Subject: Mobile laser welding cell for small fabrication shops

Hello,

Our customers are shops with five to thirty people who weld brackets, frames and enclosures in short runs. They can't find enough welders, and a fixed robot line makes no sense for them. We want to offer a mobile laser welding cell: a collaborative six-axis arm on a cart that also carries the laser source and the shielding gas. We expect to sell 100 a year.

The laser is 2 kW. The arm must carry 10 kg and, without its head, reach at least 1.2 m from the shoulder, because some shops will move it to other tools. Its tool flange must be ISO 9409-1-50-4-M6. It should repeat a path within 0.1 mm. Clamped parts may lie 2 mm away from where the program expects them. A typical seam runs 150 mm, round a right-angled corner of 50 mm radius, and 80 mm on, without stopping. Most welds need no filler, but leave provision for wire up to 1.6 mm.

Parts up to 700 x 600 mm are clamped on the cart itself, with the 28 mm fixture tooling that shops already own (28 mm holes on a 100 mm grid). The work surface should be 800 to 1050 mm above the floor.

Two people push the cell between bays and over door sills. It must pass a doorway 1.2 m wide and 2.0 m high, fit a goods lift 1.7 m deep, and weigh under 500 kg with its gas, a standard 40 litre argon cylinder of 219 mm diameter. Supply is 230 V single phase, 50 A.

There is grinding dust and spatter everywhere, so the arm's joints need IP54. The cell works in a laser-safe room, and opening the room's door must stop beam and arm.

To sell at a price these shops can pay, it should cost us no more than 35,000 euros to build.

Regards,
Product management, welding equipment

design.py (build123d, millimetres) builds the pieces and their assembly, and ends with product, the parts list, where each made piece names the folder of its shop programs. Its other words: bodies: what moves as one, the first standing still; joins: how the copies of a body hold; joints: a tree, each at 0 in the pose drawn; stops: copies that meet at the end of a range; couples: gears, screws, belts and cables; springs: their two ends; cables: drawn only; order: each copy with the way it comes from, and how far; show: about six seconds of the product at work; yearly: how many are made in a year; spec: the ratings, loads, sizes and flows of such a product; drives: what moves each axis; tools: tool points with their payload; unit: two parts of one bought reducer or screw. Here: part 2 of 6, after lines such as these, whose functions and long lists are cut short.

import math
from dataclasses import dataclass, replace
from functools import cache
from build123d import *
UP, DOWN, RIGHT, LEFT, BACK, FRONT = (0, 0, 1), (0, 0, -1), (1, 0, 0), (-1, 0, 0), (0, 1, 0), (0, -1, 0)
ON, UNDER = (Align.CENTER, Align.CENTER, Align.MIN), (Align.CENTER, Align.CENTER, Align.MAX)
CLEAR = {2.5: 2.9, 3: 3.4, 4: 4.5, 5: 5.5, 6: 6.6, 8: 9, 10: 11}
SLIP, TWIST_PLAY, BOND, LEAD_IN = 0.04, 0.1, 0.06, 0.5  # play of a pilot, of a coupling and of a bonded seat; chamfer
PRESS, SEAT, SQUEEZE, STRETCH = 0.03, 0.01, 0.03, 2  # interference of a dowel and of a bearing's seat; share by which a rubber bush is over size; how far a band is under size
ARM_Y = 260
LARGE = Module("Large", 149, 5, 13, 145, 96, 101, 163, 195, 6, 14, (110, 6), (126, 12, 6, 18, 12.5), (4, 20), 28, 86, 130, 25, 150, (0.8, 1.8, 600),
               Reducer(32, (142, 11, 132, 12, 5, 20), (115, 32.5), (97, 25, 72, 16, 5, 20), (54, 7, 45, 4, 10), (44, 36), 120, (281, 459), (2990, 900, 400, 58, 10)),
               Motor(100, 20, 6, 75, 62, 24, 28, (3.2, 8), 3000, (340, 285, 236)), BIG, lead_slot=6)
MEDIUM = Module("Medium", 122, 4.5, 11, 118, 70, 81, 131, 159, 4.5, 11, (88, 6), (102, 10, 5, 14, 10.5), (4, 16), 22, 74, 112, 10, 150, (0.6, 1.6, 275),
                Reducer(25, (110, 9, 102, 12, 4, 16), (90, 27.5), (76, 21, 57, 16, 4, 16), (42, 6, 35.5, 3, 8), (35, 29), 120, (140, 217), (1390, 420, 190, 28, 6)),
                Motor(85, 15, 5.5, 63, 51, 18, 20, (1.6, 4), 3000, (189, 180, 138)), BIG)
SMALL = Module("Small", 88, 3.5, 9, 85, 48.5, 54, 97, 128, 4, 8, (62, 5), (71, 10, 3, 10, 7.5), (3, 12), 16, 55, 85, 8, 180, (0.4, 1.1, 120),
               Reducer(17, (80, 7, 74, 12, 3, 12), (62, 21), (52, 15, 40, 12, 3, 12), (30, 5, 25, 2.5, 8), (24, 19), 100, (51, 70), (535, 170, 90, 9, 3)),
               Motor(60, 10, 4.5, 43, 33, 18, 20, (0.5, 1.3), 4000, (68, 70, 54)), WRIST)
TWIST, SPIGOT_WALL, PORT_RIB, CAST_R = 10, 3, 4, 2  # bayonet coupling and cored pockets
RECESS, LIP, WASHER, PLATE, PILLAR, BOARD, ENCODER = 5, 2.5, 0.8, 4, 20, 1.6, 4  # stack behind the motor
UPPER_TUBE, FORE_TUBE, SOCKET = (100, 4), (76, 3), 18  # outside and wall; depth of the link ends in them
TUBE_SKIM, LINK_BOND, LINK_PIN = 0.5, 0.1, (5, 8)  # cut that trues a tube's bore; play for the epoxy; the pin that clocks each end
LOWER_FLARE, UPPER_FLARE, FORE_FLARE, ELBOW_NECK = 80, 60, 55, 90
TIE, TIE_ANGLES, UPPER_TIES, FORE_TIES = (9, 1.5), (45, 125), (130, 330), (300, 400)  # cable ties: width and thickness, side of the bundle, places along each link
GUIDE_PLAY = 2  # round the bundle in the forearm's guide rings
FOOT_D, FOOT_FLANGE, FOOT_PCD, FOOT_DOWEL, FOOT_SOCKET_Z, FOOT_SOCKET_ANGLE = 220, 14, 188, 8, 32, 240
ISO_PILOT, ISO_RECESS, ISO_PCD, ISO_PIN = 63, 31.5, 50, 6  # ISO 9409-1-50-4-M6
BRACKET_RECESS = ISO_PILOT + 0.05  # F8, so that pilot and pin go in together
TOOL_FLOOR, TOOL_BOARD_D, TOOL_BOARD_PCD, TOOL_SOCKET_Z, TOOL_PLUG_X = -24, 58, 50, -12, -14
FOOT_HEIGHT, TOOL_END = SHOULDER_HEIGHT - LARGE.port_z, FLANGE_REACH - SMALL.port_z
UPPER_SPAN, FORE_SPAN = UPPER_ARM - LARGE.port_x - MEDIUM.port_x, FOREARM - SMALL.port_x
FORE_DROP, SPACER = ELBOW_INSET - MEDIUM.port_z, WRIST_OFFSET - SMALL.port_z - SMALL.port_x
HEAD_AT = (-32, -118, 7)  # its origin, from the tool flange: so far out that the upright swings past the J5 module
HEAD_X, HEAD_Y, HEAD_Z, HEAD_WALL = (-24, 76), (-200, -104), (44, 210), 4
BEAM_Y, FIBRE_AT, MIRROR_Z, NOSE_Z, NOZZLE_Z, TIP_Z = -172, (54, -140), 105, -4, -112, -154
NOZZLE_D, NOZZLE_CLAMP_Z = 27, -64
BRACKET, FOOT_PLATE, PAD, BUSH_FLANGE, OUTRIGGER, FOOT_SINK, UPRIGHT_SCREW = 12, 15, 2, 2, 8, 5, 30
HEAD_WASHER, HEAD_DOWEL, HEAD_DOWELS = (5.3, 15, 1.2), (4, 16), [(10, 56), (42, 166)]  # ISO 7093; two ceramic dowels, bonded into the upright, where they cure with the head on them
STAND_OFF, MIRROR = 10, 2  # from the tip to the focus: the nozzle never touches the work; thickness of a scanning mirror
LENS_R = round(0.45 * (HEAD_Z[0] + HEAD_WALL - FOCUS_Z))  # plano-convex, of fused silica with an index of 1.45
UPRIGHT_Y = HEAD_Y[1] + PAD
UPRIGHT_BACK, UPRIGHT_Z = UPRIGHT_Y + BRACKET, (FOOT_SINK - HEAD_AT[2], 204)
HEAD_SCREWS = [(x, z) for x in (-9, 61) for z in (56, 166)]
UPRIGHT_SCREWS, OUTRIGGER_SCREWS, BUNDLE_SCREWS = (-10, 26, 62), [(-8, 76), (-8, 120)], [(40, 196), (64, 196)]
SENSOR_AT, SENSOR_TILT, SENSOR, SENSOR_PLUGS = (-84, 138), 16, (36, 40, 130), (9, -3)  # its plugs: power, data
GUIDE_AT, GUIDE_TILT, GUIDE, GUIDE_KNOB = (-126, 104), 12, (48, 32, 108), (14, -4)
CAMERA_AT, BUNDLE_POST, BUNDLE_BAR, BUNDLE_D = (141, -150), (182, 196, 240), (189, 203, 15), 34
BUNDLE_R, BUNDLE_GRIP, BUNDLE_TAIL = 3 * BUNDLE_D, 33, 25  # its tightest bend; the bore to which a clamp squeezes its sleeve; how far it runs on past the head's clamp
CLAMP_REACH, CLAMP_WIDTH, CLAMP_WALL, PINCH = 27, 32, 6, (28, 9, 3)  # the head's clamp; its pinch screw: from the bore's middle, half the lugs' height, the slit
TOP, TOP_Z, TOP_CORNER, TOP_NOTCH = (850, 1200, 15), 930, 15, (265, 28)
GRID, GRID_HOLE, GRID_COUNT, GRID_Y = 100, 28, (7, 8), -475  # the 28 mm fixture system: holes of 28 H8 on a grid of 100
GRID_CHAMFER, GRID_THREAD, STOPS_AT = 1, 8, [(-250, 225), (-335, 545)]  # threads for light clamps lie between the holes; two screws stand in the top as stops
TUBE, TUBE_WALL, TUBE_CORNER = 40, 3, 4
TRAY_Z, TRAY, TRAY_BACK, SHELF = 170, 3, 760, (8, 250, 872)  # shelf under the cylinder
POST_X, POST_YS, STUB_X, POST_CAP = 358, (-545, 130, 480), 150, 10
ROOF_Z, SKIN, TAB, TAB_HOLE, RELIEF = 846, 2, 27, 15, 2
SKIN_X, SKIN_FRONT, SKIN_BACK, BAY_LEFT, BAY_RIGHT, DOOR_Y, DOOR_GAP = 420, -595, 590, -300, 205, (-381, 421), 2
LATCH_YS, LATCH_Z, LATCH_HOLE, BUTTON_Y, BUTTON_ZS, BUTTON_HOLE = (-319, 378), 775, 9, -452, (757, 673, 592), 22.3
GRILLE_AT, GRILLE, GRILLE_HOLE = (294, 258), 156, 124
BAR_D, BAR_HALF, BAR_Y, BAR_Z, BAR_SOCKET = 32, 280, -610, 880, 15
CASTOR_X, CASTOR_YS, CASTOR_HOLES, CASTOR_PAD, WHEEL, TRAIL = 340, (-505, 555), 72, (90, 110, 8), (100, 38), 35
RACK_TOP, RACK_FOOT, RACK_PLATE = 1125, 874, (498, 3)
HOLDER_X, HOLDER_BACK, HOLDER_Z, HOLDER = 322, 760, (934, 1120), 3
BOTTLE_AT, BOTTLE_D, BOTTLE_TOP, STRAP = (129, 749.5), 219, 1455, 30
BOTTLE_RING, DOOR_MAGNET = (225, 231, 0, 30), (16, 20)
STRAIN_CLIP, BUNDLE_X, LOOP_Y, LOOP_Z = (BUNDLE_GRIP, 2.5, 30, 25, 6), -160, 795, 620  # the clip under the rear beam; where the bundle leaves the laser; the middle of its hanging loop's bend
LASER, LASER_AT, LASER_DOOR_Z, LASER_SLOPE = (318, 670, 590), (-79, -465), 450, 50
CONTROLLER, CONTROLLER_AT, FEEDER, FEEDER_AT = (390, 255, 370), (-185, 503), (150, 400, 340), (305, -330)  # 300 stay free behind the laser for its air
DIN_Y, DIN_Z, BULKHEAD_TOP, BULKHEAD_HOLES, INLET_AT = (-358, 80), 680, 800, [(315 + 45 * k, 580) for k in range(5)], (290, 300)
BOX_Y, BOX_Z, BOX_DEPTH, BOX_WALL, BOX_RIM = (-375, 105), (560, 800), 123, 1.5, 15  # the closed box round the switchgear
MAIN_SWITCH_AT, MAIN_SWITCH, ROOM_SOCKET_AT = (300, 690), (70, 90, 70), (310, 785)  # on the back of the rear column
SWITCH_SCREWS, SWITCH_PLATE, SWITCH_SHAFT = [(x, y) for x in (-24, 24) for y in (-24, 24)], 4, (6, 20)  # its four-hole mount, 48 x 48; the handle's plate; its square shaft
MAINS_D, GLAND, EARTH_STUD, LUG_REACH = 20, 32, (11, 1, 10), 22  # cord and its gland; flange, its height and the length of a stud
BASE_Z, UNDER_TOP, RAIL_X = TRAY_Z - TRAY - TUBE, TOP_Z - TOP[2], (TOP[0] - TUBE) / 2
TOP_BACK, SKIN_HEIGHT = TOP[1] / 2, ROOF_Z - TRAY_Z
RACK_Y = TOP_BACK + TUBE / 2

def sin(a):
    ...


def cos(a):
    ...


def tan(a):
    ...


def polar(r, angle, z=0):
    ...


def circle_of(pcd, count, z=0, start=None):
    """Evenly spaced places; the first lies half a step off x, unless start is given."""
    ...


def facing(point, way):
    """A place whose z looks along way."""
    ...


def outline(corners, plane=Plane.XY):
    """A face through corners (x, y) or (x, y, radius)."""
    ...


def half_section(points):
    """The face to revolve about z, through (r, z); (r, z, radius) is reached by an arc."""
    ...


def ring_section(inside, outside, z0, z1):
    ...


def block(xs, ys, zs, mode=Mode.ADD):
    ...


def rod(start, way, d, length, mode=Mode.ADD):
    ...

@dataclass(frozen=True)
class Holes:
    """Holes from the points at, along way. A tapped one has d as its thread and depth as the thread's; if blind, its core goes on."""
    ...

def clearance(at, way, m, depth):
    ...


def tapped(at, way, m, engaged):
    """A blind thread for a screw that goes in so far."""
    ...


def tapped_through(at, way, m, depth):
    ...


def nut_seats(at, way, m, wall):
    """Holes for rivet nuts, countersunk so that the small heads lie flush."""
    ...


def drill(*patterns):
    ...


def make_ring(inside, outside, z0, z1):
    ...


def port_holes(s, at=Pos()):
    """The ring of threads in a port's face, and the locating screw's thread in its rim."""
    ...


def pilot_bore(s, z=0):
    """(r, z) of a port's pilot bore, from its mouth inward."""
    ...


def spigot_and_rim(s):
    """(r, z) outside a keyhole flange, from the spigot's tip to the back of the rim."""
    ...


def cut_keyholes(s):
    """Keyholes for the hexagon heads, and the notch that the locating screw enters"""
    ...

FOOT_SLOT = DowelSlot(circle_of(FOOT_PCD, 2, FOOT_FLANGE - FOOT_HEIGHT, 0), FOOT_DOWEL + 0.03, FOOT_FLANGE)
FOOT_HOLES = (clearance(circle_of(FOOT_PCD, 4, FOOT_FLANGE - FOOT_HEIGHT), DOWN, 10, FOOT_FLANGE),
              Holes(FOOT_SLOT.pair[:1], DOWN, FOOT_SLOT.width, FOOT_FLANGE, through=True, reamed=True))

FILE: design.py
def make_connector(m, stud, d, length):
    """A round panel connector with its plug on."""
    with BuildPart() as connector:
        revolve(half_section([(0, -stud), (m / 2, -stud), (m / 2, 0), (d / 2, 0), (d / 2, 0.55 * length), (0.4 * d, 0.6 * length), (0.3 * d, length), (0, length)]), Axis.Z)
    return connector.part


def link_socket(tube):
    return tube[0] - 2 * (tube[1] - TUBE_SKIM)


def link_pins(tube, angle, heights, play=0, at=Pos()):
    """Holes for the pins that clock a link's ends; they lie under the bundle."""
    return Holes([tuple((at * Pos(polar(tube[0] / 2, angle, z))).position) for z in heights], tuple((at * Pos(polar(-1, angle))).position - at.position), LINK_PIN[0] + play, LINK_PIN[1] + 2, through=True, reamed=True)


def link_end_profile(s, tube, length):
    """Keyhole flange, groove for the screw heads, flare, and the stub that goes into the tube."""
    neck, flare, stub = s.pilot[0] / 2 - 0.5, s.port_d / 2, (link_socket(tube) - LINK_BOND) / 2
    mouth, bore, step = s.pilot[0] / 2 - SPIGOT_WALL - 2, stub - 4, s.front + 12
    sweep_r = ((length - s.front - 5) ** 2 + (flare - tube[0] / 2) ** 2) / (flare - tube[0] / 2)
    return ([*spigot_and_rim(s), (neck, s.rim), (neck, s.front), (flare, s.front), (flare, s.front + 5), (tube[0] / 2, length, round(sweep_r, -1)), (stub, length), (stub, length + SOCKET - 1), (stub - 1, length + SOCKET)],
            [(bore, length + SOCKET), (bore, step + 2 * abs(mouth - bore)), (mouth, step), (mouth, -s.pilot[1])])


def make_link_end(s, tube, length, angle):
    outside, inside = link_end_profile(s, tube, length)
    with BuildPart() as end:
        revolve(half_section(outside + inside), Axis.Z)
        cut_keyholes(s)
        drill(link_pins(tube, angle, [length + SOCKET / 2]))
    return end.part


def make_shoulder_end():
    return make_link_end(LARGE, UPPER_TUBE, LOWER_FLARE, TIE_ANGLES[0])


def make_elbow_end():
    return make_link_end(MEDIUM, UPPER_TUBE, UPPER_FLARE, -TIE_ANGLES[0])


def make_wrist_end():
    return make_link_end(SMALL, FORE_TUBE, FORE_FLARE, TIE_ANGLES[1])


UPPER_TUBE_LENGTH, FORE_TUBE_LENGTH = UPPER_SPAN - LOWER_FLARE - UPPER_FLARE, FORE_SPAN - ELBOW_NECK - FORE_FLARE


def tube_pins(tube, length, angle):
    return link_pins(tube, angle, (SOCKET / 2, length - SOCKET / 2), -PRESS)


def link_tube_socket(tube):
    """(r, depth) of the bored end, from its mouth inward."""
    r = link_socket(tube) / 2
    return [(r + LEAD_IN, 0), (r, LEAD_IN), (r, SOCKET + 1), (r - TUBE_SKIM, SOCKET + 2)]


def make_link_tube(tube, length, angle):
    """Faced and bored at both ends. The link ends are bonded in against the faces, so that no weld pulls the axes out of parallel."""
    socket = link_tube_socket(tube)
    with BuildPart() as link:
        revolve(half_section([(tube[0] / 2, length), (tube[0] / 2, 0), *socket, *[(r, length - z) for r, z in socket[::-1]]]), Axis.Z)
        drill(tube_pins(tube, length, angle))
    return link.part


def make_upper_arm_tube():
    return make_link_tube(UPPER_TUBE, UPPER_TUBE_LENGTH, TIE_ANGLES[0])


def make_forearm_tube():
    return make_link_tube(FORE_TUBE, FORE_TUBE_LENGTH, TIE_ANGLES[1])


def make_cable_tie(tube):
    """Drawn tight round a link's tube and the bundle that lies along it on the side of x."""
    reach = (tube[0] + BUNDLE_D) / 2
    lean = math.degrees(math.acos((tube[0] - BUNDLE_D) / 2 / reach))
    with BuildPart() as tie:
        with BuildSketch():
            for t, mode in ((TIE[1], Mode.ADD), (0, Mode.SUBTRACT)):
                big, small = tube[0] / 2 + t, BUNDLE_D / 2 + t
                with BuildLine():
                    back = ThreePointArc(polar(big, lean), (-big, 0), polar(big, -lean))
                    front = ThreePointArc(*[Vector(polar(small, a)) + (reach, 0) for a in (-lean, 0, lean)])
                    Line(back @ 1, front @ 0)
                    Line(front @ 1, back @ 0)
                make_face(mode=mode)
        extrude(amount=TIE[0] / 2, both=True)
        block((reach + BUNDLE_D / 2 + 0.5, reach + BUNDLE_D / 2 + 8), (-5, 5), (-6, 6))
    return tie.part


FORE_REACH = (FORE_TUBE[0] + BUNDLE_D) / 2 + GUIDE_PLAY + TIE[1] + 0.1


def make_bundle_guide():
    """A tie round the forearm, with a ring in which the bundle slides: the wrist draws on the loop at the elbow, and gives back to it."""
    with BuildPart() as guide:
        with BuildSketch():
            Circle(FORE_TUBE[0] / 2 + TIE[1])
            with Locations((FORE_REACH, 0)):
                Circle(BUNDLE_D / 2 + GUIDE_PLAY + TIE[1])
                Circle(BUNDLE_D / 2 + GUIDE_PLAY, mode=Mode.SUBTRACT)
            Circle(FORE_TUBE[0] / 2, mode=Mode.SUBTRACT)
        extrude(amount=TIE[0] / 2, both=True)
    return guide.part


ELBOW_ROWS = [(0, 118, 0), (10, 118, 0), (22, 115, 0), (35, 108, 1), (48, 99, 3), (61, 90, 6), (73, 82, 11), (84, 77, 18), (90, 76, 26.5)]  # turn of the section, diameter, run along the forearm
ELBOW_WALL, ELBOW_BORE, ELBOW_RIM, ELBOW_STUB = 6, 60, 13, link_socket(FORE_TUBE) - LINK_BOND
WRIST_ON_ELBOW = Pos(FORE_SPAN, 0, -FORE_DROP) * Rot(0, -90, 0)
ELBOW_PIN = link_pins(FORE_TUBE, TIE_ANGLES[1], [FORE_SPAN - ELBOW_NECK - SOCKET / 2], at=WRIST_ON_ELBOW)
ELBOW_THROAT = FORE_DROP - FORE_TUBE[0] / 2


def elbow_sections(rows, inside):
    """Round sections that fan about the throat, from the port to the forearm's line."""
    sections = []
    for turn, d, run in rows:
        reach, wall = ELBOW_THROAT + d / 2, ELBOW_WALL + (FORE_TUBE[0] / 2 - ELBOW_BORE / 2 - ELBOW_WALL) * turn / 90
        plane = Plane((MEDIUM.port_d / 2 + ELBOW_THROAT + run - reach * cos(turn), 0, -reach * sin(turn)), (cos(turn), 0, sin(turn)), (-sin(turn), 0, cos(turn)))
        sections.append(Wire([Edge.make_circle(d / 2 - wall * inside, plane, 90 * k, 90 * k + 90) for k in range(4)]))
    return sections


@cache
def elbow_room():
    turn, d, run = ELBOW_ROWS[-1]
    with BuildPart() as room:
        add(Solid.make_loft(elbow_sections(ELBOW_ROWS + [(turn, d, run + 12), (turn, d, run + SOCKET + 8)], True)))
        Cylinder(MEDIUM.port_d / 2 + 2, ELBOW_RIM, align=UNDER, mode=Mode.SUBTRACT)
        Cylinder(MEDIUM.pilot[0] / 2 - 2, ELBOW_RIM + 1, align=UNDER)
    return room.part


@cache
def elbow_skin():
    with BuildPart() as skin:
        add(Solid.make_loft(elbow_sections(ELBOW_ROWS, False)))
    return skin.part


def make_elbow():
    with BuildPart() as elbow:
        add(elbow_skin())
        rod((ELBOW_NECK, 0, -FORE_DROP), RIGHT, ELBOW_STUB, SOCKET)
        chamfer(elbow.edges().filter_by(GeomType.CIRCLE).sort_by(Axis.X)[-1], 1)
        add(elbow_room(), mode=Mode.SUBTRACT)
        revolve(half_section([(0, 0), *pilot_bore(MEDIUM), (0, pilot_bore(MEDIUM)[-1][1])]), Axis.Z, mode=Mode.SUBTRACT)
        drill(*port_holes(MEDIUM), ELBOW_PIN)
    return elbow.part


SPACER_OUTSIDE = [*spigot_and_rim(SMALL), (SMALL.pilot[0] / 2 - 0.5, SMALL.rim), (SMALL.pilot[0] / 2 - 0.5, SMALL.front), (SMALL.port_d / 2, SMALL.front), (SMALL.port_d / 2, SPACER)]
SPACER_INSIDE = [*pilot_bore(SMALL, SPACER), (SMALL.pilot[0] / 2 - SPIGOT_WALL - 2, pilot_bore(SMALL, SPACER)[-1][1]), (SMALL.pilot[0] / 2 - SPIGOT_WALL - 2, -SMALL.pilot[1])]


def make_wrist_spacer():
    with BuildPart() as spacer:
        revolve(half_section(SPACER_OUTSIDE + SPACER_INSIDE), Axis.Z)
        cut_keyholes(SMALL)
        drill(*port_holes(SMALL, Pos(0, 0, SPACER)))
    return spacer.part


TOOL_LEDGE, TOOL_SEAM = TOOL_FLOOR + 3, (SMALL.port_d - 1, -22, -21)  # the groove round the tool end: its floor's diameter, and its sides
TOOL_OUTSIDE = [(ISO_PILOT / 2 - LEAD_IN - 0.02, -TOOL_END), (ISO_PILOT / 2 - 0.02, LEAD_IN - TOOL_END), (ISO_PILOT / 2 - 0.02, 6.5 - TOOL_END), (SMALL.port_d / 2 - 4, 6.5 - TOOL_END), (SMALL.port_d / 2, 16 - TOOL_END), (SMALL.port_d / 2, 0)]
TOOL_INSIDE = [*pilot_bore(SMALL)[:2], (SMALL.pilot[0] / 2, TOOL_LEDGE), (TOOL_BOARD_PCD / 2 - 4, TOOL_LEDGE), (TOOL_BOARD_PCD / 2 - 4, TOOL_FLOOR), (0, TOOL_FLOOR)]
TOOL_RECESS = [(0, 6 - TOOL_END), (ISO_RECESS / 2, 6 - TOOL_END), (ISO_RECESS / 2, -TOOL_END)]
TOOL_FACE_HOLES = (tapped(circle_of(ISO_PCD, 4, -TOOL_END), UP, 6, 10), Holes([polar(ISO_PCD / 2, 90, -TOOL_END)], UP, ISO_PIN, 7, reamed=True))
TOOL_BOARD_HOLES = tapped(circle_of(TOOL_BOARD_PCD, 2, TOOL_LEDGE, 0), DOWN, 2.5, 6 - BOARD)
TOOL_SOCKET = facing((1 - SMALL.port_d / 2, 0, TOOL_SOCKET_Z), LEFT)
TOOL_SOCKET_HOLES = (Holes([(-SMALL.port_d / 2, 0, TOOL_SOCKET_Z)], RIGHT, 13, 1), replace(tapped_through([tuple(TOOL_SOCKET.position)], RIGHT, 8, 11), fine=1))  # M8 x 1, IEC 61076-2-104


def make_tool_end():
    with BuildPart() as end:
        revolve(half_section(TOOL_OUTSIDE + TOOL_INSIDE + TOOL_RECESS), Axis.Z)
        revolve(ring_section(TOOL_SEAM[0], SMALL.d, *TOOL_SEAM[1:]), Axis.Z, mode=Mode.SUBTRACT)
        drill(*port_holes(SMALL), *TOOL_FACE_HOLES, TOOL_BOARD_HOLES, *TOOL_SOCKET_HOLES)
    return end.part


def make_tool_board():
    with BuildPart() as board:
        Cylinder(TOOL_BOARD_D / 2, BOARD, align=ON)
        drill(Holes(circle_of(TOOL_BOARD_PCD, 2, 0, 0), UP, 2.7, BOARD))
    return board.part


# ---- The head's bracket and what rides on it
FOOT_END_X, FOOT_END_Y = [x + HEAD_AT[0] for x in HEAD_X], UPRIGHT_Y + HEAD_AT[1]
BRACKET_FOOT = [(FOOT_END_X[0], 42, 38), (FOOT_END_X[0], FOOT_END_Y, 1), (FOOT_END_X[1], FOOT_END_Y, 1), (FOOT_END_X[1], 42, 38)]
BRACKET_UNDER = FOOT_SINK - FOOT_PLATE
BRACKET_FOOT_HOLES = (clearance(circle_of(ISO_PCD, 4), DOWN, 6, -BRACKET_UNDER), Holes([polar(ISO_PCD / 2, 90)], DOWN, ISO_PIN - PRESS, -BRACKET_UNDER, through=True, reamed=True),
                      clearance([(x + HEAD_AT[0], FOOT_END_Y + BRACKET / 2, FOOT_SINK) for x in UPRIGHT_SCREWS], DOWN, 6, FOOT_PLATE))
UPRIGHT_FACE_HOLES = (clearance([(x, UPRIGHT_BACK, z) for x, z in HEAD_SCREWS], FRONT, 6, BRACKET), tapped_through([(x, UPRIGHT_BACK, z) for x, z in OUTRIGGER_SCREWS + BUNDLE_SCREWS], FRONT, 5, BRACKET),
                      Holes([(x, UPRIGHT_BACK, z) for x, z in HEAD_DOWELS], FRONT, HEAD_DOWEL[0] + LINK_BOND, BRACKET, through=True, reamed=True))
UPRIGHT_EDGE_HOLES = tapped([(x, UPRIGHT_Y + BRACKET / 2, UPRIGHT_Z[0]) for x in UPRIGHT_SCREWS], UP, 6, UPRIGHT_SCREW - FOOT_PLATE)
SENSOR_PLACE = Pos(SENSOR_AT[0], UPRIGHT_BACK, SENSOR_AT[1]) * Rot(0, -SENSOR_TILT, 0)
GUIDE_PLACE = Pos(GUIDE_AT[0], UPRIGHT_BACK, GUIDE_AT[1]) * Rot(0, -GUIDE_TILT, 0)
SENSOR_THREADS = Holes([(0, 0, -50), (0, 0, -10)], FRONT, 5, 9)
GUIDE_BACK_HOLE, GUIDE_KNOB_HOLE = tapped([(-14, 0, -4)], FRONT, 5, 8), clearance([(GUIDE_KNOB[0], -GUIDE[1], GUIDE_KNOB[1])], BACK, 6, GUIDE[1])
GUIDE_BORE = Holes([(0, -GUIDE[1] / 2, GUIDE[2] / 2)], DOWN, 8.5, GUIDE[2], through=True)
GUIDE_ENDS = [tapped([(0, -GUIDE[1] / 2, side * GUIDE[2] / 2)], (0, 0, -side), 10, 8) for side in (1, -1)]
GUIDE_SLOTS = ((-9, 5), 5, 4)  # places, width, depth
OUTRIGGER_OUTLINE = [(2, 66, 4), (2, 140, 4), (-100, 140, 8), (-148, 112, 6), (-142, 86, 6), (-60, 66, 10)]
BUNDLE_OUTLINE = [(30, BUNDLE_BAR[0], 2), (BUNDLE_POST[1], BUNDLE_BAR[0], 2), (BUNDLE_POST[1], BUNDLE_POST[2], 2), (BUNDLE_POST[0], BUNDLE_POST[2], 2), (BUNDLE_POST[0], BUNDLE_BAR[1], 4), (30, BUNDLE_BAR[1], 2)]
BUNDLE_CLAMP_AT = (BUNDLE_POST[1], UPRIGHT_BACK + BUNDLE_BAR[2] / 2, BUNDLE_POST[2] - 14)
BUNDLE_HOLES = (clearance([(x, UPRIGHT_BACK + BUNDLE_BAR[2], z) for x, z in BUNDLE_SCREWS], FRONT, 5, BUNDLE_BAR[2]), clearance([BUNDLE_CLAMP_AT], LEFT, 6, BUNDLE_POST[1] - BUNDLE_POST[0]))


def moved(points, place):
    return [tuple((place * Pos(p)).position) for p in points]


def behind_outrigger(points, place):
    return [(x, UPRIGHT_BACK + OUTRIGGER, z) for x, _, z in moved(points, place)]


OUTRIGGER_HOLES = (clearance([(x, UPRIGHT_BACK + OUTRIGGER, z) for x, z in OUTRIGGER_SCREWS] + behind_outrigger(SENSOR_THREADS.at, SENSOR_PLACE) + behind_outrigger(GUIDE_BACK_HOLE.at, GUIDE_PLACE), FRONT, 5, OUTRIGGER),
                   tapped_through(behind_outrigger(GUIDE_KNOB_HOLE.at, GUIDE_PLACE), FRONT, 6, OUTRIGGER))


def make_bracket_foot():
    with BuildPart() as foot:
        extrude(outline(BRACKET_FOOT, Plane.XY.offset(BRACKET_UNDER)), FOOT_PLATE, dir=UP)
        Cylinder(BRACKET_RECESS / 2, FOOT_SINK, align=ON, mode=Mode.SUBTRACT)  # takes the pilot of ISO 9409-1-50-4-M6
        drill(*BRACKET_FOOT_HOLES)
    return foot.part


def make_bracket_upright():
    with BuildPart() as upright:
        block(HEAD_X, (UPRIGHT_Y, UPRIGHT_BACK), UPRIGHT_Z)
        drill(*UPRIGHT_FACE_HOLES, UPRIGHT_EDGE_HOLES)
    return upright.part


def make_insulating_pad():
    with BuildPart() as pad:
        block(HEAD_X, (HEAD_Y[1], UPRIGHT_Y), (HEAD_Z[0], 180))
        drill(clearance([(x, UPRIGHT_Y, z) for x, z in HEAD_SCREWS], FRONT, 5, PAD), clearance([(x, UPRIGHT_Y, z) for x, z in HEAD_DOWELS], FRONT, HEAD_DOWEL[0], PAD))
    return pad.part


def make_insulating_bush():
    """With the pad it keeps the head off the arm's metal, so that no stray current runs through the joints' bearings"""
    with BuildPart() as bush:
        revolve(half_section([(2.6, 0.5 - BRACKET), (3.2, 0.5 - BRACKET), (3.2, 0), (HEAD_WASHER[1] / 2, 0), (HEAD_WASHER[1] / 2, BUSH_FLANGE), (2.6, BUSH_FLANGE)]), Axis.Z)
    return bush.part


def make_outrigger():
    with BuildPart() as plate:
        extrude(outline(OUTRIGGER_OUTLINE, Plane.XZ.offset(-UPRIGHT_BACK)), OUTRIGGER, dir=BACK)
        drill(*OUTRIGGER_HOLES)
    return plate.part


def make_bundle_arm():
    with BuildPart() as arm:
        extrude(outline(BUNDLE_OUTLINE, Plane.XZ.offset(-UPRIGHT_BACK)), BUNDLE_BAR[2], dir=BACK)
        drill(*BUNDLE_HOLES)
    return arm.part


BUNDLE_CLAMP_THREAD = Holes([(0, 0, 0)], RIGHT, 6, 8)
PINCH_HOLE, PINCH_THREAD = clearance([(CLAMP_REACH + PINCH[0], 0, PINCH[1])], DOWN, 5, PINCH[1]), Holes([(CLAMP_REACH + PINCH[0], 0, -PINCH[2] / 2)], DOWN, 5, PINCH[1] - PINCH[2] / 2)


def make_bundle_clamp():
    """A slit ring. Its screw draws it onto the bundle's sleeve, so that no pull reaches the fibre's plug or the leads."""
    reach, lug, slit = PINCH
    with BuildPart() as clamp:
        with BuildSketch(Plane.XZ):
            with Locations((6, 0)):
                Rectangle(12, 24)
            with Locations((CLAMP_REACH, 0)):
                Circle(BUNDLE_D / 2 + CLAMP_WALL)
                Rectangle(reach + CLAMP_WALL, 2 * lug, align=(Align.MIN, Align.CENTER))
                Rectangle(reach + CLAMP_WALL, slit, align=(Align.MIN, Align.CENTER), mode=Mode.SUBTRACT)
                Circle(BUNDLE_GRIP / 2, mode=Mode.SUBTRACT)
        extrude(amount=CLAMP_WIDTH / 2, both=True)
        drill(BUNDLE_CLAMP_THREAD, PINCH_HOLE, PINCH_THREAD)
    return clamp.part


def make_seam_sensor():
    w, deep, long = SENSOR
    with BuildPart() as sensor:
        extrude(outline([(-w / 2, -long / 2, 3), (w / 2, -long / 2, 3), (w / 2, long / 2, 3), (-w / 2, long / 2, 3)], Plane.XZ), deep, dir=FRONT)
        for x in SENSOR_PLUGS:
            rod((x, -deep / 2, long / 2), UP, 10, 8)
        rod((0, -deep / 2, -long / 2), UP, 22, 3, Mode.SUBTRACT)
        drill(SENSOR_THREADS)
    return sensor.part


def make_wire_guide():
    w, deep, long = GUIDE
    with BuildPart() as guide:
        block((-w / 2, w / 2), (-deep, 0), (-long / 2, long / 2))
        for x in GUIDE_SLOTS[0]:
            block((x - GUIDE_SLOTS[1] / 2, x + GUIDE_SLOTS[1] / 2), (-deep, GUIDE_SLOTS[2] - deep), (-long, long), Mode.SUBTRACT)
        drill(GUIDE_BORE, *GUIDE_ENDS, GUIDE_BACK_HOLE, GUIDE_KNOB_HOLE)
    return guide.part


NIPPLE_OUTSIDE = [(4.2, -8), (5, -7.2), (5, -3), (4, -3), (4, 0), (7, 0), (7, 14), (5.5, 16), (5.5, 30), (4, 36)]
LINER, LINER_SEAT, FUNNEL = (2.5, 4), (4.1, 15), 5  # the guide's liner: bore, outside; its seat in a nipple: diameter, height of the floor; mouth of the nipple's funnel
LINER_LENGTH = GUIDE[2] + 2 * LINER_SEAT[1]


def make_wire_nipple():
    """The two nipples trap the liner between them. Their bore is the liner's, with a cone at each end, so that the wire meets no edge."""
    (bore, _), (seat, floor), start, end = LINER, LINER_SEAT, NIPPLE_OUTSIDE[0][1], NIPPLE_OUTSIDE[-1][1]
    with BuildPart() as nipple:
        revolve(half_section([*NIPPLE_OUTSIDE, (FUNNEL / 2, end), (bore / 2, end - (FUNNEL - bore) / 2), (bore / 2, floor + (seat - bore) / 2 / tan(59)), (seat / 2, floor), (seat / 2, start)]), Axis.Z)
    return nipple.part


def make_knob_screw(m, length, d, height):
    with BuildPart() as knob:
        Cylinder(d / 2, height, align=ON)
        fillet(knob.edges().sort_by(Axis.Z)[-1], 2)
        with PolarLocations(d / 2 + 1, 8):
            Cylinder(2.5, height, align=ON, mode=Mode.SUBTRACT)
        Cylinder(m / 2, length, align=UNDER)
    return knob.part


# ---- The oscillating head: fibre, collimator, fixed mirror, two scanning mirrors, lens, cover glass, nozzle
HEAD_THREADS = Holes([(x, HEAD_Y[1], z) for x, z in HEAD_SCREWS], FRONT, 5, 9)
NOSE, DRAWER, GAS_PORT = 42, (38, 13, 35), (21, BEAM_Y, 10)
NOSE_THREAD = Holes([(0, BEAM_Y, NOSE_Z)], UP, 20, 11)


def make_head_body():
    with BuildPart() as body:
        block(HEAD_X, HEAD_Y, HEAD_Z)
        chamfer(body.edges().filter_by(Axis.Z), 2)
        block((HEAD_X[0] + HEAD_WALL, HEAD_X[1] - HEAD_WALL), (HEAD_Y[0] + HEAD_WALL, HEAD_Y[1] - 10), (HEAD_Z[0] + HEAD_WALL, HEAD_Z[1] - HEAD_WALL), Mode.SUBTRACT)
        block((-NOSE / 2, NOSE / 2), (BEAM_Y - NOSE / 2, BEAM_Y + NOSE / 2), (NOSE_Z, HEAD_Z[0]))
        block((-DRAWER[0] / 2, DRAWER[0] / 2), (BEAM_Y - NOSE / 2, BEAM_Y + 17), (DRAWER[1] + 5, DRAWER[2] - 5), Mode.SUBTRACT)
        block((HEAD_X[0] + 8, HEAD_X[1] - 4), (HEAD_Y[0] - 8, HEAD_Y[0]), (96, 177))  # screen bezel
        block((2, 55), (HEAD_Y[0] - 8, HEAD_Y[0] - 7), (115, 167), Mode.SUBTRACT)
        for x, z in [(x, z) for x in (5, 26, 47) for z in (58, 82)]:  # keys
            rod((x, HEAD_Y[0], z), FRONT, 9 if x != 26 else 4, 1.5)
        for x, y, z in [(-3, 0, 201), (57, 0, 201), (-12, 0, 50), (58, 0, 50), *[(x, -8, z) for x in (-11, 67) for z in (101, 172)]]:  # the cover's screws in their wells
            rod((x, HEAD_Y[0] + y, z), BACK, 6, 2, Mode.SUBTRACT)
            rod((x, HEAD_Y[0] + y + 0.3, z), BACK, 4.5, 1.7)
            rod((x, HEAD_Y[0] + y, z), BACK, 2, 1.5, Mode.SUBTRACT)
        rod((0, BEAM_Y, NOSE_Z), UP, 18, HEAD_Z[0] + HEAD_WALL - NOSE_Z, Mode.SUBTRACT)
        rod((*FIBRE_AT, HEAD_Z[1]), DOWN, 14, HEAD_WALL, Mode.SUBTRACT)
        for x in (8, 22):  # sockets of the mirror drives
            rod((x, -150, HEAD_Z[1]), UP, 10, 16)
        rod(GAS_PORT, RIGHT, 13, 14)
        rod((0, *GAS_PORT[1:]), RIGHT, 5, GAS_PORT[0] + 14, Mode.SUBTRACT)
        block((HEAD_X[0] - 3, HEAD_X[0]), (HEAD_Y[0] + 14, HEAD_Y[1] - 14), (140, HEAD_Z[1] - 8))  # side cover
        for z in (72, 96):  # blanked ports for cooling water
            rod((HEAD_X[1], HEAD_Y[1] - 14, z), RIGHT, 11, 12)
            rod((HEAD_X[1] + 12, HEAD_Y[1] - 14, z), LEFT, 6, 4, Mode.SUBTRACT)
        for x, way in zip(HEAD_X, (1, -1)):  # seam of the front cover
            block((x, x + way * 0.6), (HEAD_Y[0] + 4, HEAD_Y[0] + 4.6), HEAD_Z, Mode.SUBTRACT)
        block(HEAD_X, (HEAD_Y[0] + 4, HEAD_Y[0] + 4.6), (HEAD_Z[1] - 0.6, HEAD_Z[1]), Mode.SUBTRACT)
        drill(HEAD_THREADS, NOSE_THREAD, Holes([(x, HEAD_Y[1], z) for x, z in HEAD_DOWELS], FRONT, HEAD_DOWEL[0] + 0.02, 7))
    return body.part


def make_head_screen():
    with BuildPart() as screen:
        block((2, 55), (HEAD_Y[0] - 8, HEAD_Y[0] - 7), (115, 167))
    return screen.part


def make_collimator():
    with BuildPart() as cell:
        revolve(half_section([(7, -78), (14, -78), (14, -HEAD_WALL), (7, -HEAD_WALL), (7, -68), (0, -66), (0, -74), (7, -72)]), Axis.Z)
    return cell.part


def make_socket_collar():
    return make_ring(14, 33, 0, 19)


def make_fibre_socket():
    """QBH socket with its two locking rings, and the fibre's plug in it."""
    with BuildPart() as socket:
        revolve(half_section([(0, 19), (15, 19), (15, 36), (14, 36.5), (15, 37), (15, 47), (11, 50), (8, 50), (8, 104), (9, 104), (9, 112), (5.5, 114), (4.5, 135), (0, 135)]), Axis.Z)
    return socket.part


def make_scanner(length):
    """A galvanometer with its mirror, which stands at 45 degrees at the origin"""
    with BuildPart() as scanner:
        rod((0, 0, -length), UP, 22, length - 16)
        rod((0, 0, -16), UP, 4, 8)
        Box(18, MIRROR, 20, rotation=(0, 0, 45))
    return scanner.part


def make_fixed_mirror():
    with BuildPart() as mirror_block:
        extrude(outline([(-9, -9), (9, 9), (HEAD_Y[1] - 10 - FIBRE_AT[1], 9), (HEAD_Y[1] - 10 - FIBRE_AT[1], -9)], Plane.YZ), 10, both=True)
    return mirror_block.part


def make_focus_lens():
    with BuildPart() as lens:
        revolve(half_section([(0, 0), (15, 0), (15, 2), (0, 2 + LENS_R - math.sqrt(LENS_R ** 2 - 15 ** 2), -LENS_R)]), Axis.Z)
    return lens.part


def make_glass_drawer():
    with BuildPart() as drawer:
        block((-DRAWER[0] / 2, DRAWER[0] / 2), (-NOSE / 2, 17), (DRAWER[1] + 5, DRAWER[2] - 5))
        block((-NOSE / 2, NOSE / 2), (-NOSE / 2 - 3, -NOSE / 2), DRAWER[1:])
        rod((0, 0, 0), UP, 18, 40, Mode.SUBTRACT)
        rod((0, 0, DRAWER[2] - 8), UP, 25, 3, Mode.SUBTRACT)
    return drawer.part


def make_cover_glass():
    with BuildPart() as glass:
        rod((0, 0, DRAWER[2] - 8), UP, 25, 2)
    return glass.part


def make_drawer_knob():
    with BuildPart() as knob:
        Cylinder(6, 9, align=ON)
        chamfer(knob.edges().sort_by(Axis.Z)[-1], 1)
    return knob.part


def make_camera_arm():
    with BuildPart() as arm:
        block((HEAD_X[1], 178), (CAMERA_AT[1] - 18, CAMERA_AT[1] + 18), (40, 56))
        extrude(outline([(HEAD_X[1], 40), (HEAD_X[1], 16), (100, 20), (126, 34), (126, 40)], Plane.XZ.offset(-CAMERA_AT[1])), 12, both=True)
    return arm.part


def make_camera():
    """Lens tube with its focusing rings, and the camera on top."""
    with BuildPart() as camera:
        rings = [p for z in (160, 170, 180) for p in ((17, z), (20, z), (20, z + 7), (17, z + 7))]
        revolve(half_section([(0, 56), (15, 56), (15, 104), (20, 108), (20, 154), (17, 157), *rings, (14, 190), (14, 200), (0, 200)]), Axis.Z)
        block((-16, 16), (-16, 16), (200, 226))
        rod((6, 0, 226), UP, 10, 14)
    return camera.part


NOZZLE_OUTSIDE = [(9, NOSE_Z + 9), (10, NOSE_Z + 8), (10, NOSE_Z + 3), (8.8, NOSE_Z + 3), (8.8, NOSE_Z), (19, NOSE_Z), (19, NOSE_Z - 4), (NOZZLE_D / 2, NOSE_Z - 28), (NOZZLE_D / 2, NOZZLE_Z + 1), (NOZZLE_D / 2 - 1, NOZZLE_Z)]
NOZZLE_BORE, NOZZLE_THREAD = 14, tapped([(0, 0, NOZZLE_Z)], UP, 20, 9)
TIP_BORE, TIP_WALL = 7, 1  # the mouth passes the beam at its widest swing of 5
TIP_OUTSIDE = [(TIP_BORE / 2 + TIP_WALL, TIP_Z), (11.5, NOZZLE_Z - 5), (11.5, NOZZLE_Z), (8.8, NOZZLE_Z), (8.8, NOZZLE_Z + 3), (10, NOZZLE_Z + 3), (10, NOZZLE_Z + 8), (9, NOZZLE_Z + 9)]
TIP_HOLES = (Holes([(0, 0, NOZZLE_Z + 9)], DOWN, 10, 36), Holes([(0, 0, NOZZLE_Z + 9)], DOWN, TIP_BORE, NOZZLE_Z + 9 - TIP_Z, through=True))
CLAMP_THICK, CLAMP_LUG, CLAMP_SLIT = 10, (-44, 14), 1.5
CLAMP_HOLES = (clearance([(-22, -CLAMP_LUG[1] / 2, CLAMP_THICK / 2)], BACK, 4, CLAMP_LUG[1] / 2), tapped_through([(-22, 0, CLAMP_THICK / 2)], BACK, 4, CLAMP_LUG[1] / 2),
               Holes([(-36, -CLAMP_LUG[1] / 2, CLAMP_THICK / 2)], BACK, 5, CLAMP_LUG[1], through=True))


def make_nozzle_tube():
    with BuildPart() as tube:
        revolve(half_section([*NOZZLE_OUTSIDE, (NOZZLE_BORE / 2, NOZZLE_Z), (NOZZLE_BORE / 2, NOSE_Z + 9)]), Axis.Z)
        drill(NOZZLE_THREAD)
    return tube.part


def make_nozzle_tip():
    with BuildPart() as tip:
        revolve(half_section([(0, TIP_Z), *TIP_OUTSIDE, (0, NOZZLE_Z + 9)]), Axis.Z)
        drill(*TIP_HOLES)
    return tip.part


def nozzle_clamp_blank():
    with BuildSketch() as face:
        Circle(NOZZLE_D / 2 + 4)
        with Locations((CLAMP_LUG[0] / 2, 0)):
            RectangleRounded(-CLAMP_LUG[0], CLAMP_LUG[1], 2)
        fillet(face.vertices().sort_by_distance((0, 0, 0))[:2], 4)
    return face.sketch


def make_nozzle_clamp():
    """A slit collar. Its lug takes the wire tip for welds with filler; as it stands the head welds without."""
    with BuildPart() as clamp:
        extrude(nozzle_clamp_blank(), CLAMP_THICK)
        rod((0, 0, 0), UP, NOZZLE_D, CLAMP_THICK, Mode.SUBTRACT)
        block((CLAMP_LUG[0], 0), (-CLAMP_SLIT / 2, CLAMP_SLIT / 2), (0, CLAMP_THICK), Mode.SUBTRACT)
        drill(*CLAMP_HOLES)
    return clamp.part

# ---- Folded panels
@dataclass(frozen=True)
class Folded:
    """Sheet folded along a path of outside corners (x, y) or (x, y, inside radius); the metal lies left of the path, from z = 0 to height.
    tabs: (side, middle along that side, length, "top" or "bottom", the hole in a bottom one); cuts: (side, along, z, diameter) or (side, along, z, width, height, radius)."""

    path: list
    height: float
    t: float = SKIN
    tabs: tuple = ()
    cuts: tuple = ()

    def side(self, k):
        """A plane on the outer face: x along the side, y up, z outward."""
        a, b = Vector(*self.path[k][:2]), Vector(*self.path[k + 1][:2])
        return Plane(a, (b - a).normalized(), (b - a).normalized().cross(Vector(UP)))

    def turn(self, k):
        a, b = self.side(k - 1).x_dir, self.side(k).x_dir
        return math.degrees(math.atan2(a.cross(b).Z, a.dot(b)))

    def radius(self, k):
        return self.path[k][2] if len(self.path[k]) > 2 else self.t

    def tab_places(self, end):
        """Where the screws stand in the tabs at that end."""
        return [tuple(self.side(k).from_local_coords((along, self.height * (end == "top"), -TAB_HOLE))) for k, along, _, at, _ in self.tabs if at == end]


def tab_seats(panel):
    return nut_seats(panel.tab_places("top"), DOWN, 4, panel.t)


def make_folded(panel):
    t, last = panel.t, len(panel.path) - 1
    outer, inner = [], []
    for k, corner in enumerate(panel.path):
        before, after = panel.side(max(k - 1, 0)).z_dir, panel.side(min(k, last - 1)).z_dir
        inward = Vector(*corner[:2]) - (before + after) * (t / (1 + before.dot(after)))
        radii = (0, 0) if k in (0, last) else (panel.radius(k) + t, panel.radius(k))[::1 if panel.turn(k) > 0 else -1]
        outer.append((*corner[:2], radii[0]))
        inner.append((inward.X, inward.Y, radii[1]))
    with BuildPart() as sheet:
        extrude(outline(outer + inner[::-1]), panel.height, dir=UP)
        for k, along, length, end, hole in panel.tabs:
            face, z, way = panel.side(k), panel.height * (end == "top"), -1 if end == "top" else 1
            with Locations(face.location * Pos(along, z, 0)):
                Box(length, 4 * t, 3 * t, mode=Mode.SUBTRACT)
                with Locations(((length + RELIEF) / 2, 0), (-(length + RELIEF) / 2, 0)):
                    Box(RELIEF, 4 * t + 3, 3 * t, mode=Mode.SUBTRACT)
            across = Plane(face.from_local_coords((along, z, 0)), -face.z_dir, face.z_dir.cross(Vector(0, 0, -way)))
            extrude(outline([(0, 2 * t + 0.1), (0, 0, 2 * t), (TAB, 0), (TAB, t), (t, t, t), (t, 2 * t + 0.1)], across), length / 2, both=True)
            if end == "bottom":
                drill(Holes([tuple(face.from_local_coords((along, z, -TAB_HOLE)))], UP, hole, t))
        if panel.tab_places("top"):
            drill(tab_seats(panel))
        for k, along, z, *size in panel.cuts:
            with BuildSketch(panel.side(k)):
                with Locations((along, z)):
                    Circle(size[0] / 2) if len(size) == 1 else RectangleRounded(*size)
            extrude(amount=-t, mode=Mode.SUBTRACT)
    return sheet.part


def staggered(top, bottom):
    """Tabs for the lid and for the tray, out of each other's line, so that a long driver reaches the lower screws."""
    return (*[(*at, 30, "top", None) for at in top], *[(*at, 30, "bottom", CLEAR[5]) for at in bottom])


COLUMN_BACK, BULKHEAD_X, RETURN = -490, BAY_RIGHT + SKIN, 18
GRILLE_SCREWS = [(GRILLE_AT[0] + x, GRILLE_AT[1] + z) for x in (-68, 68) for z in (-68, 68)]
BULKHEAD_SCREWS = [(y, z) for y in (COLUMN_BACK - 14, SKIN_BACK - 46) for z in (300, 740)]
LEFT_COLUMN = Folded([(-SKIN_X, COLUMN_BACK), (-SKIN_X, SKIN_FRONT, 8), (BAY_LEFT, SKIN_FRONT, 22), (BAY_LEFT, COLUMN_BACK - 10)], SKIN_HEIGHT, tabs=staggered([(0, 54), (1, 62)], [(0, 21), (2, 66)]))
SWITCH_COLUMN = Folded([(BAY_RIGHT, COLUMN_BACK), (BAY_RIGHT, SKIN_FRONT, 8), (SKIN_X, SKIN_FRONT, 30), (SKIN_X, DOOR_Y[0] - DOOR_GAP)], SKIN_HEIGHT,
                       tabs=staggered([(1, 52), (2, 70), (2, 140)], [(0, 54), (1, 155), (2, 180)]),
                       cuts=(*[(2, BUTTON_Y - SKIN_FRONT, z - TRAY_Z, BUTTON_HOLE) for z in BUTTON_ZS], (1, GRILLE_AT[0] - BAY_RIGHT, GRILLE_AT[1] - TRAY_Z, GRILLE_HOLE, GRILLE_HOLE, 6),
                             *[(1, x - BAY_RIGHT, z - TRAY_Z, CLEAR[4]) for x, z in GRILLE_SCREWS], *[(0, COLUMN_BACK - y, z - TRAY_Z, CLEAR[4]) for y, z in BULKHEAD_SCREWS[:2]]))
REAR_COLUMN = Folded([(SKIN_X, DOOR_Y[1] + DOOR_GAP), (SKIN_X, SKIN_BACK), (BAY_RIGHT, SKIN_BACK), (BAY_RIGHT, SKIN_BACK - 60)], SKIN_HEIGHT, tabs=staggered([(0, 50), (1, 112)], [(0, 116), (1, 55), (1, 164)]),
                     cuts=(*[(1, SKIN_X - x, z - TRAY_Z, d + 0.3) for (x, z), d in ((INLET_AT, GLAND), (MAIN_SWITCH_AT, 22), (ROOM_SOCKET_AT, 20))],
                           *[(1, SKIN_X - MAIN_SWITCH_AT[0] + x, MAIN_SWITCH_AT[1] - TRAY_Z + z, CLEAR[4]) for x, z in SWITCH_SCREWS], *[(2, SKIN_BACK - y, z - TRAY_Z, CLEAR[4]) for y, z in BULKHEAD_SCREWS[2:]]))
DOOR = Folded([(SKIN_X - RETURN, DOOR_Y[0]), (SKIN_X, DOOR_Y[0]), (SKIN_X, DOOR_Y[1]), (SKIN_X - RETURN, DOOR_Y[1])], SKIN_HEIGHT - 4,
              tabs=tuple((1, along, 60, "bottom", CLEAR[5]) for along in (120, DOOR_Y[1] - DOOR_Y[0] - 120)), cuts=tuple((1, y - DOOR_Y[0], LATCH_Z - TRAY_Z, LATCH_HOLE) for y in LATCH_YS))
BULKHEAD_BACK, BULKHEAD_GROMMET = SKIN_BACK - 34, 30
BULKHEAD = Folded([(BULKHEAD_X, BULKHEAD_BACK), (BULKHEAD_X, COLUMN_BACK - 26)], BULKHEAD_TOP - TRAY_Z, tabs=tuple((0, along, 120, "bottom", CLEAR[5]) for along in (130, 400, 960)),
                  cuts=tuple((0, BULKHEAD_BACK - y, z - TRAY_Z, BULKHEAD_GROMMET) for y, z in BULKHEAD_HOLES))  # the fan's air leaves over its top edge
DIN_SCREWS = [(DIN_Y[0] + 10, DIN_Z), (DIN_Y[1] - 10, DIN_Z)]
BOX_SCREWS = [(y, z) for y, _ in DIN_SCREWS for z in (BOX_Z[0] + 25, BOX_Z[1] - 25)]
BULKHEAD_SEATS = (nut_seats([(BULKHEAD_X, y, z - TRAY_Z) for y, z in BULKHEAD_SCREWS], RIGHT, 4, SKIN), nut_seats([(BULKHEAD_X + SKIN, y, z - TRAY_Z) for y, z in DIN_SCREWS + BOX_SCREWS], LEFT, 4, SKIN))
ON_TRAY = Pos(0, 0, TRAY_Z)
COLUMNS = (LEFT_COLUMN, SWITCH_COLUMN, REAR_COLUMN)


def make_bulkhead():
    with BuildPart() as wall:
        add(make_folded(BULKHEAD))
        drill(*BULKHEAD_SEATS)
    return wall.part


def make_lid(corners, columns, posts):
    """A flat lid over columns, with windows for the posts."""
    with BuildPart() as lid:
        extrude(outline(corners), SKIN, dir=UP)
        with BuildSketch():
            with Locations(*posts):
                RectangleRounded(TUBE + 3, TUBE + 3, 2)
        extrude(amount=SKIN, mode=Mode.SUBTRACT)
        drill(clearance([(x, y, 0) for column in columns for x, y, _ in column.tab_places("top")], UP, 4, SKIN))
    return lid.part


def make_left_lid():
    return make_lid([(-SKIN_X, SKIN_FRONT, 10), (BAY_LEFT, SKIN_FRONT, 24), (BAY_LEFT, COLUMN_BACK, 3), (-SKIN_X, COLUMN_BACK, 3)], COLUMNS[:1], [(-POST_X, POST_YS[0])])


def make_roof():
    return make_lid([(BAY_RIGHT, SKIN_FRONT, 10), (SKIN_X, SKIN_FRONT, 32), (SKIN_X, SKIN_BACK, 4), (BAY_RIGHT, SKIN_BACK, 4)], COLUMNS[1:], [(POST_X, y) for y in POST_YS])


# ---- Frame, tray and top
@dataclass(frozen=True)
class Tube:
    """Square tube along x, about the origin; the cuts slant by start and end degrees, running on with y."""

    length: float
    start: float = 0
    end: float = 0
    holes: tuple = ()
    size: float = TUBE


def make_tube(tube):
    half, reach = tube.length / 2, tube.size
    with BuildPart() as bar:
        with BuildSketch(Plane.YZ):
            RectangleRounded(tube.size, tube.size, TUBE_CORNER)
            RectangleRounded(tube.size - 2 * TUBE_WALL, tube.size - 2 * TUBE_WALL, TUBE_CORNER - TUBE_WALL, mode=Mode.SUBTRACT)
        extrude(amount=half + reach, both=True)
        cuts = [(-half - reach * tan(tube.start), -reach), (half - reach * tan(tube.end), -reach), (half + reach * tan(tube.end), reach), (-half + reach * tan(tube.start), reach)]
        extrude(outline(cuts), reach, both=True, mode=Mode.INTERSECT)
        drill(*tube.holes)
    return bar.part


BASE_FRONT, BASE_BACK, BASE_MID_Z = (TUBE - TOP[1]) / 2, TRAY_BACK - TUBE / 2, BASE_Z + TUBE / 2
SKIN_SCREWS = [(x, y, TRAY_Z) for panel in (*COLUMNS, BULKHEAD) for x, y, _ in panel.tab_places("bottom")]
DOOR_PINS = [(x, y, TRAY_Z) for x, y, _ in DOOR.tab_places("bottom")]
LASER_THREADS = Holes([(x, y, 0) for x in (-120, 120) for y in (60, 540)], UP, 8, 14)
CONTROLLER_THREADS = Holes([(x, y, 0) for x in (-90, 90) for y in (30, 190)], UP, 6, 11)
FEEDER_THREADS = Holes([(x, y, 0) for x in (-50, 50) for y in (30, FEEDER[1] - 30)], UP, 6, 11)
LASER_PLACE, CONTROLLER_PLACE, FEEDER_PLACE = (Pos(*at, TRAY_Z) for at in (LASER_AT, CONTROLLER_AT, FEEDER_AT))
LASER_BOLTS, UNIT_BOLTS = moved(LASER_THREADS.at, LASER_PLACE), moved(CONTROLLER_THREADS.at, CONTROLLER_PLACE) + moved(FEEDER_THREADS.at, FEEDER_PLACE)
TRAY_HOLES = (nut_seats(SKIN_SCREWS, DOWN, 5, TRAY), Holes(DOOR_PINS, DOWN, 5 - PRESS, TRAY, through=True, reamed=True))
RAIL_PLACES = {"left": Pos(-RAIL_X, (BASE_FRONT + BASE_BACK) / 2, BASE_MID_Z) * Rot(0, 0, -90), "right": Pos(RAIL_X, (BASE_FRONT + BASE_BACK) / 2, BASE_MID_Z) * Rot(0, 0, 90),
               "front": Pos(0, BASE_FRONT, BASE_MID_Z), "rear": Pos(0, BASE_BACK, BASE_MID_Z) * Rot(0, 0, 180)}


def base_rail(side):
    """A mitred rail of the base, with room for the rivet nuts of the tray above it."""
    length = BASE_BACK - BASE_FRONT if side in ("left", "right") else 2 * RAIL_X
    over = [(x, y, TUBE / 2) for x, y, _ in moved(SKIN_SCREWS, RAIL_PLACES[side].inverse()) if abs(y) < TUBE / 2 and abs(x) < length / 2]
    return Tube(length, 45, -45, (Holes(over, DOWN, 11, TUBE_WALL, through=True),) if over else ())


POST_TOP, RAIL_Z = UNDER_TOP - POST_CAP, ROOF_Z - TUBE / 2
CROSS_RAIL, POST, BEAM, STUB = Tube(2 * RAIL_X - TUBE), Tube(POST_TOP - TRAY_Z), Tube(2 * POST_X - TUBE), Tube(POST_TOP - ROOF_Z)
REAR_BEAM = replace(BEAM, holes=(nut_seats([(BUNDLE_X - STRAIN_CLIP[2], 0, -TUBE / 2)], UP, STRAIN_CLIP[4], TUBE_WALL),))
BEAM_PLACES = [Pos(0, y, RAIL_Z) for y in POST_YS[1:]]
STRAIN_CLIP_PLACE = BEAM_PLACES[1] * Pos(BUNDLE_X, 0, -TUBE / 2) * Rot(0, 180, 0)
FRONT_POST = replace(POST, holes=(nut_seats([(BAR_Z - (POST_TOP + TRAY_Z) / 2, -TUBE / 2, 0)], BACK, 6, TUBE_WALL),))
LONG_RAIL, SHORT_RAIL = (Tube(b - a - TUBE) for a, b in zip(POST_YS, POST_YS[1:]))
LATCH_BLOCK = Tube(2 * (ROOF_Z - LATCH_Z) - TUBE, holes=(nut_seats([(-TUBE / 2, 0, -TUBE / 2)], UP, 6, TUBE_WALL), Holes([(TUBE / 2, 0, -TUBE / 2)], UP, DOOR_MAGNET[0] + 0.1, TUBE_WALL, through=True)))
UPRIGHT = Rot(0, -90, 0)
TOP_SCREWS = [*[(x, y) for y in POST_YS for x in (-POST_X, POST_X)], *[(x, y) for y in POST_YS[1:] for x in (-STUB_X, STUB_X)]]
POST_CAP_THREAD = tapped_through([(0, 0, POST_CAP)], DOWN, 10, POST_CAP)
CASTOR_BOLTS = [(x * CASTOR_HOLES / 2, y * CASTOR_HOLES / 2, 0) for x in (-1, 1) for y in (-1, 1)]
CASTOR_PAD_THREADS = tapped_through([(x, y, CASTOR_PAD[2]) for x, y, _ in CASTOR_BOLTS], DOWN, 8, CASTOR_PAD[2])
CASTORS = [Pos(x, y, BASE_Z) for y in CASTOR_YS for x in (-CASTOR_X, CASTOR_X)]
ARM_PLACE = Pos(0, ARM_Y, TOP_Z + FOOT_HEIGHT) * Rot(0, 0, 180)
RACK_SCREW_YS = (RACK_PLATE[0] + 20, TOP_BACK - 22)
FOOT_BOLTS, FOOT_DOWELS = ([(x, y, TOP_Z) for x, y, _ in moved(places, ARM_PLACE)] for places in (FOOT_HOLES[0].at, FOOT_SLOT.pair))


def grid_places(columns):
    """Rows about the middle, without the places that the arm's foot and the top's screws take."""
    places = [(GRID * (i - (columns - 1) / 2), GRID_Y + GRID * j) for j in range(GRID_COUNT[1]) for i in range(columns)]
    return [p for p in places if math.dist(p, (0, ARM_Y)) > (FOOT_D + GRID_HOLE) / 2 and all(math.dist(p, screw) > TUBE for screw in TOP_SCREWS)]


FIXTURE_HOLES = Holes([(x, y, TOP_Z) for x, y in grid_places(GRID_COUNT[0])], DOWN, GRID_HOLE, TOP[2], through=True, sink=GRID_HOLE + 2 * GRID_CHAMFER)
CLAMP_THREADS = tapped_through([(x, y, TOP_Z) for x, y in grid_places(GRID_COUNT[0] + 1) + STOPS_AT[1:]], DOWN, GRID_THREAD, TOP[2])
TOP_HOLES = (Holes([(x, y, TOP_Z) for x, y in TOP_SCREWS], DOWN, CLEAR[10], TOP[2], through=True, sink=22.4), tapped_through(FOOT_BOLTS, DOWN, 10, TOP[2]),
             Holes(FOOT_DOWELS, DOWN, FOOT_DOWEL - PRESS, TOP[2], through=True, reamed=True),
             *[tapped([(side * TOP[0] / 2, y, TOP_Z - TOP[2] / 2) for y in RACK_SCREW_YS], (-side, 0, 0), 6, 12 - RACK_PLATE[1]) for side in (-1, 1)])


def top_blank():
    x, y, (notch, deep) = TOP[0] / 2, TOP_BACK, TOP_NOTCH
    return outline([(-x, -y, TOP_CORNER), (-notch - 15, -y, 15), (-notch + 5, deep - y, 15), (notch - 5, deep - y, 15), (notch + 15, -y, 15), (x, -y, TOP_CORNER), (x, y, 4), (-x, y, 4)], Plane.XY.offset(UNDER_TOP))


def make_table_top():
    with BuildPart() as top:
        extrude(top_blank(), TOP[2], dir=UP)
        drill(FIXTURE_HOLES, CLAMP_THREADS, *TOP_HOLES)
    return top.part


def tray_blank():
    x, (left, right, back) = TOP[0] / 2, SHELF
    with BuildSketch(Plane.XY.offset(TRAY_Z - TRAY)) as face:
        add(outline([(-x, -TOP_BACK, 6), (x, -TOP_BACK, 6), (x, TRAY_BACK, 6), (right, TRAY_BACK, 6), (right, back, 80), (left, back, 80), (left, TRAY_BACK, 6), (-x, TRAY_BACK, 6)]))
        for bolts, m in ((LASER_BOLTS, 8), (UNIT_BOLTS, 6)):
            with Locations(*[p[:2] for p in bolts]):
                Circle(CLEAR[m] / 2, mode=Mode.SUBTRACT)
    return face.sketch


def make_tray():
    with BuildPart() as tray:
        extrude(tray_blank(), TRAY, dir=UP)
        drill(*TRAY_HOLES)
    return tray.part


def plate_blank(width, length, radius):
    with BuildSketch() as face:
        RectangleRounded(width, length, radius)
    return face.sketch


def make_post_cap():
    with BuildPart() as cap:
        extrude(plate_blank(TUBE, TUBE, TUBE_CORNER), POST_CAP)
        drill(POST_CAP_THREAD)
    return cap.part


def make_castor_pad():
    with BuildPart() as pad:
        extrude(plate_blank(*CASTOR_PAD[:2], 4), CASTOR_PAD[2])
        drill(CASTOR_PAD_THREADS)
    return pad.part


AXLE = (0, -TRAIL, WHEEL[0] / 2 - BASE_Z)


def make_castor_plate():
    with BuildPart() as plate:
        extrude(plate_blank(92, 92, 8), -4)
        rod((0, 0, -4), DOWN, 66, 8)
        rod((0, 0, -12), DOWN, 16, 4.2)
        rod((0, 0, -16.2), DOWN, 26, 2)
        drill(clearance(CASTOR_BOLTS, DOWN, 8, 4))
    return plate.part


def make_castor_fork():
    half = WHEEL[1] / 2 + 2
    with BuildPart() as fork:
        rod((0, 0, -12.1), DOWN, 70, 4)
        for x in (-half - 3, half):
            extrude(outline([(22, -16), (-TRAIL + 12, AXLE[2] - 13, 10), (-TRAIL - 14, AXLE[2] - 13, 10), (-TRAIL - 14, -16)], Plane.YZ.offset(x)), 3, dir=RIGHT)
        block((-half - 3, half + 3), (-TRAIL - 14, 0), (-16.1, -12.1))
        extrude(outline([(-TRAIL - 12, -12.1), (-TRAIL - 12, -16.1), (-100, -40), (-122, -42), (-122, -37), (-101, -35)], Plane.YZ), 17, both=True)  # brake pedal
        rod((-half - 3, *AXLE[1:]), RIGHT, 12, 2 * half + 6)
        for side in (-1, 1):
            rod((side * (half + 3), *AXLE[1:]), (side, 0, 0), 19, 4)
        rod((0, 0, -12), DOWN, 16.1, 4.2, Mode.SUBTRACT)
    return fork.part


def make_castor_hub():
    with BuildPart() as hub:
        w = WHEEL[1] / 2
        revolve(half_section([(6.05, -w - 1.9), (14, -w - 1.9), (16, -8), (31, -8), (33, -w), (37, -w), (37, w), (33, w), (31, 8), (16, 8), (14, w + 1.9), (6.05, w + 1.9)]), Axis.Z)
    return hub.part


def make_castor_tyre():
    with BuildPart() as tyre:
        revolve(outline([(37, -WHEEL[1] / 2), (WHEEL[0] / 2, -WHEEL[1] / 2, 6), (WHEEL[0] / 2, WHEEL[1] / 2, 6), (37, WHEEL[1] / 2)], Plane.XZ), Axis.Z)
    return tyre.part


# The bar's brackets are one shape, turned over for the left side. The origin is on the post's front face.
BAR_REACH, BAR_INSET, BAR_BRACKET = POST_YS[0] - TUBE / 2 - BAR_Y, POST_X - BAR_HALF, 38
BAR_BRACKET_OUTLINE = [(17, 0, 1), (-17, 0, 1), (-22, 19 - BAR_REACH, 10), (-BAR_INSET, 19 - BAR_REACH, 1), (-BAR_INSET, -19 - BAR_REACH, 1), (-18, -19 - BAR_REACH, 22), (17, -22, 16)]
BAR_BRACKET_HOLES = (Holes([(-BAR_INSET, -BAR_REACH, 0)], RIGHT, BAR_D + 0.1, BAR_SOCKET), clearance([(0, 0, 0)], FRONT, 6, 12), Holes([(0, -50, 0)], BACK, 12, 38))


def make_bar_bracket():
    with BuildPart() as bracket:
        extrude(outline(BAR_BRACKET_OUTLINE), BAR_BRACKET / 2, both=True)
        drill(*BAR_BRACKET_HOLES)
    return bracket.part


def make_push_bar():
    return make_ring(BAR_D - 4, BAR_D, -BAR_HALF - BAR_SOCKET, BAR_HALF + BAR_SOCKET)


# ---- Rear rack, with the cylinder's strap, the holder and the screen's arm
RACK_MID_Z = RACK_TOP - TUBE / 2
STRAP_EAR, STRAP_R = 34, BOTTLE_D / 2
STRAP_SCREWS = [(BOTTLE_AT[0] + side * (STRAP_R + STRAP_EAR - 10), RACK_Y + TUBE / 2 + SKIN, RACK_MID_Z) for side in (-1, 1)]
HOLDER_SCREWS = [(RAIL_X + 6, TOP_BACK - HOLDER, HOLDER_Z[0] + 26), *[(x, TOP_BACK - HOLDER, RACK_MID_Z) for x in (RAIL_X - 48, RAIL_X - 14)]]  # one into the post, two into the rail
RACK_POST_PLACES = [Pos(side * RAIL_X, RACK_Y, (RACK_FOOT + RACK_MID_Z) / 2) * Rot(0, 0, 90 * side) * UPRIGHT for side in (-1, 1)]
RACK_RAIL_PLACE = Pos(0, RACK_Y, RACK_MID_Z) * Rot(-90, 0, 0)
RACK_POST = Tube(RACK_MID_Z - RACK_FOOT, 0, -45)
HOLDER_POST = replace(RACK_POST, holes=(nut_seats(moved([(x, TOP_BACK, z) for x, _, z in HOLDER_SCREWS[:1]], RACK_POST_PLACES[1].inverse()), DOWN, 6, TUBE_WALL),))
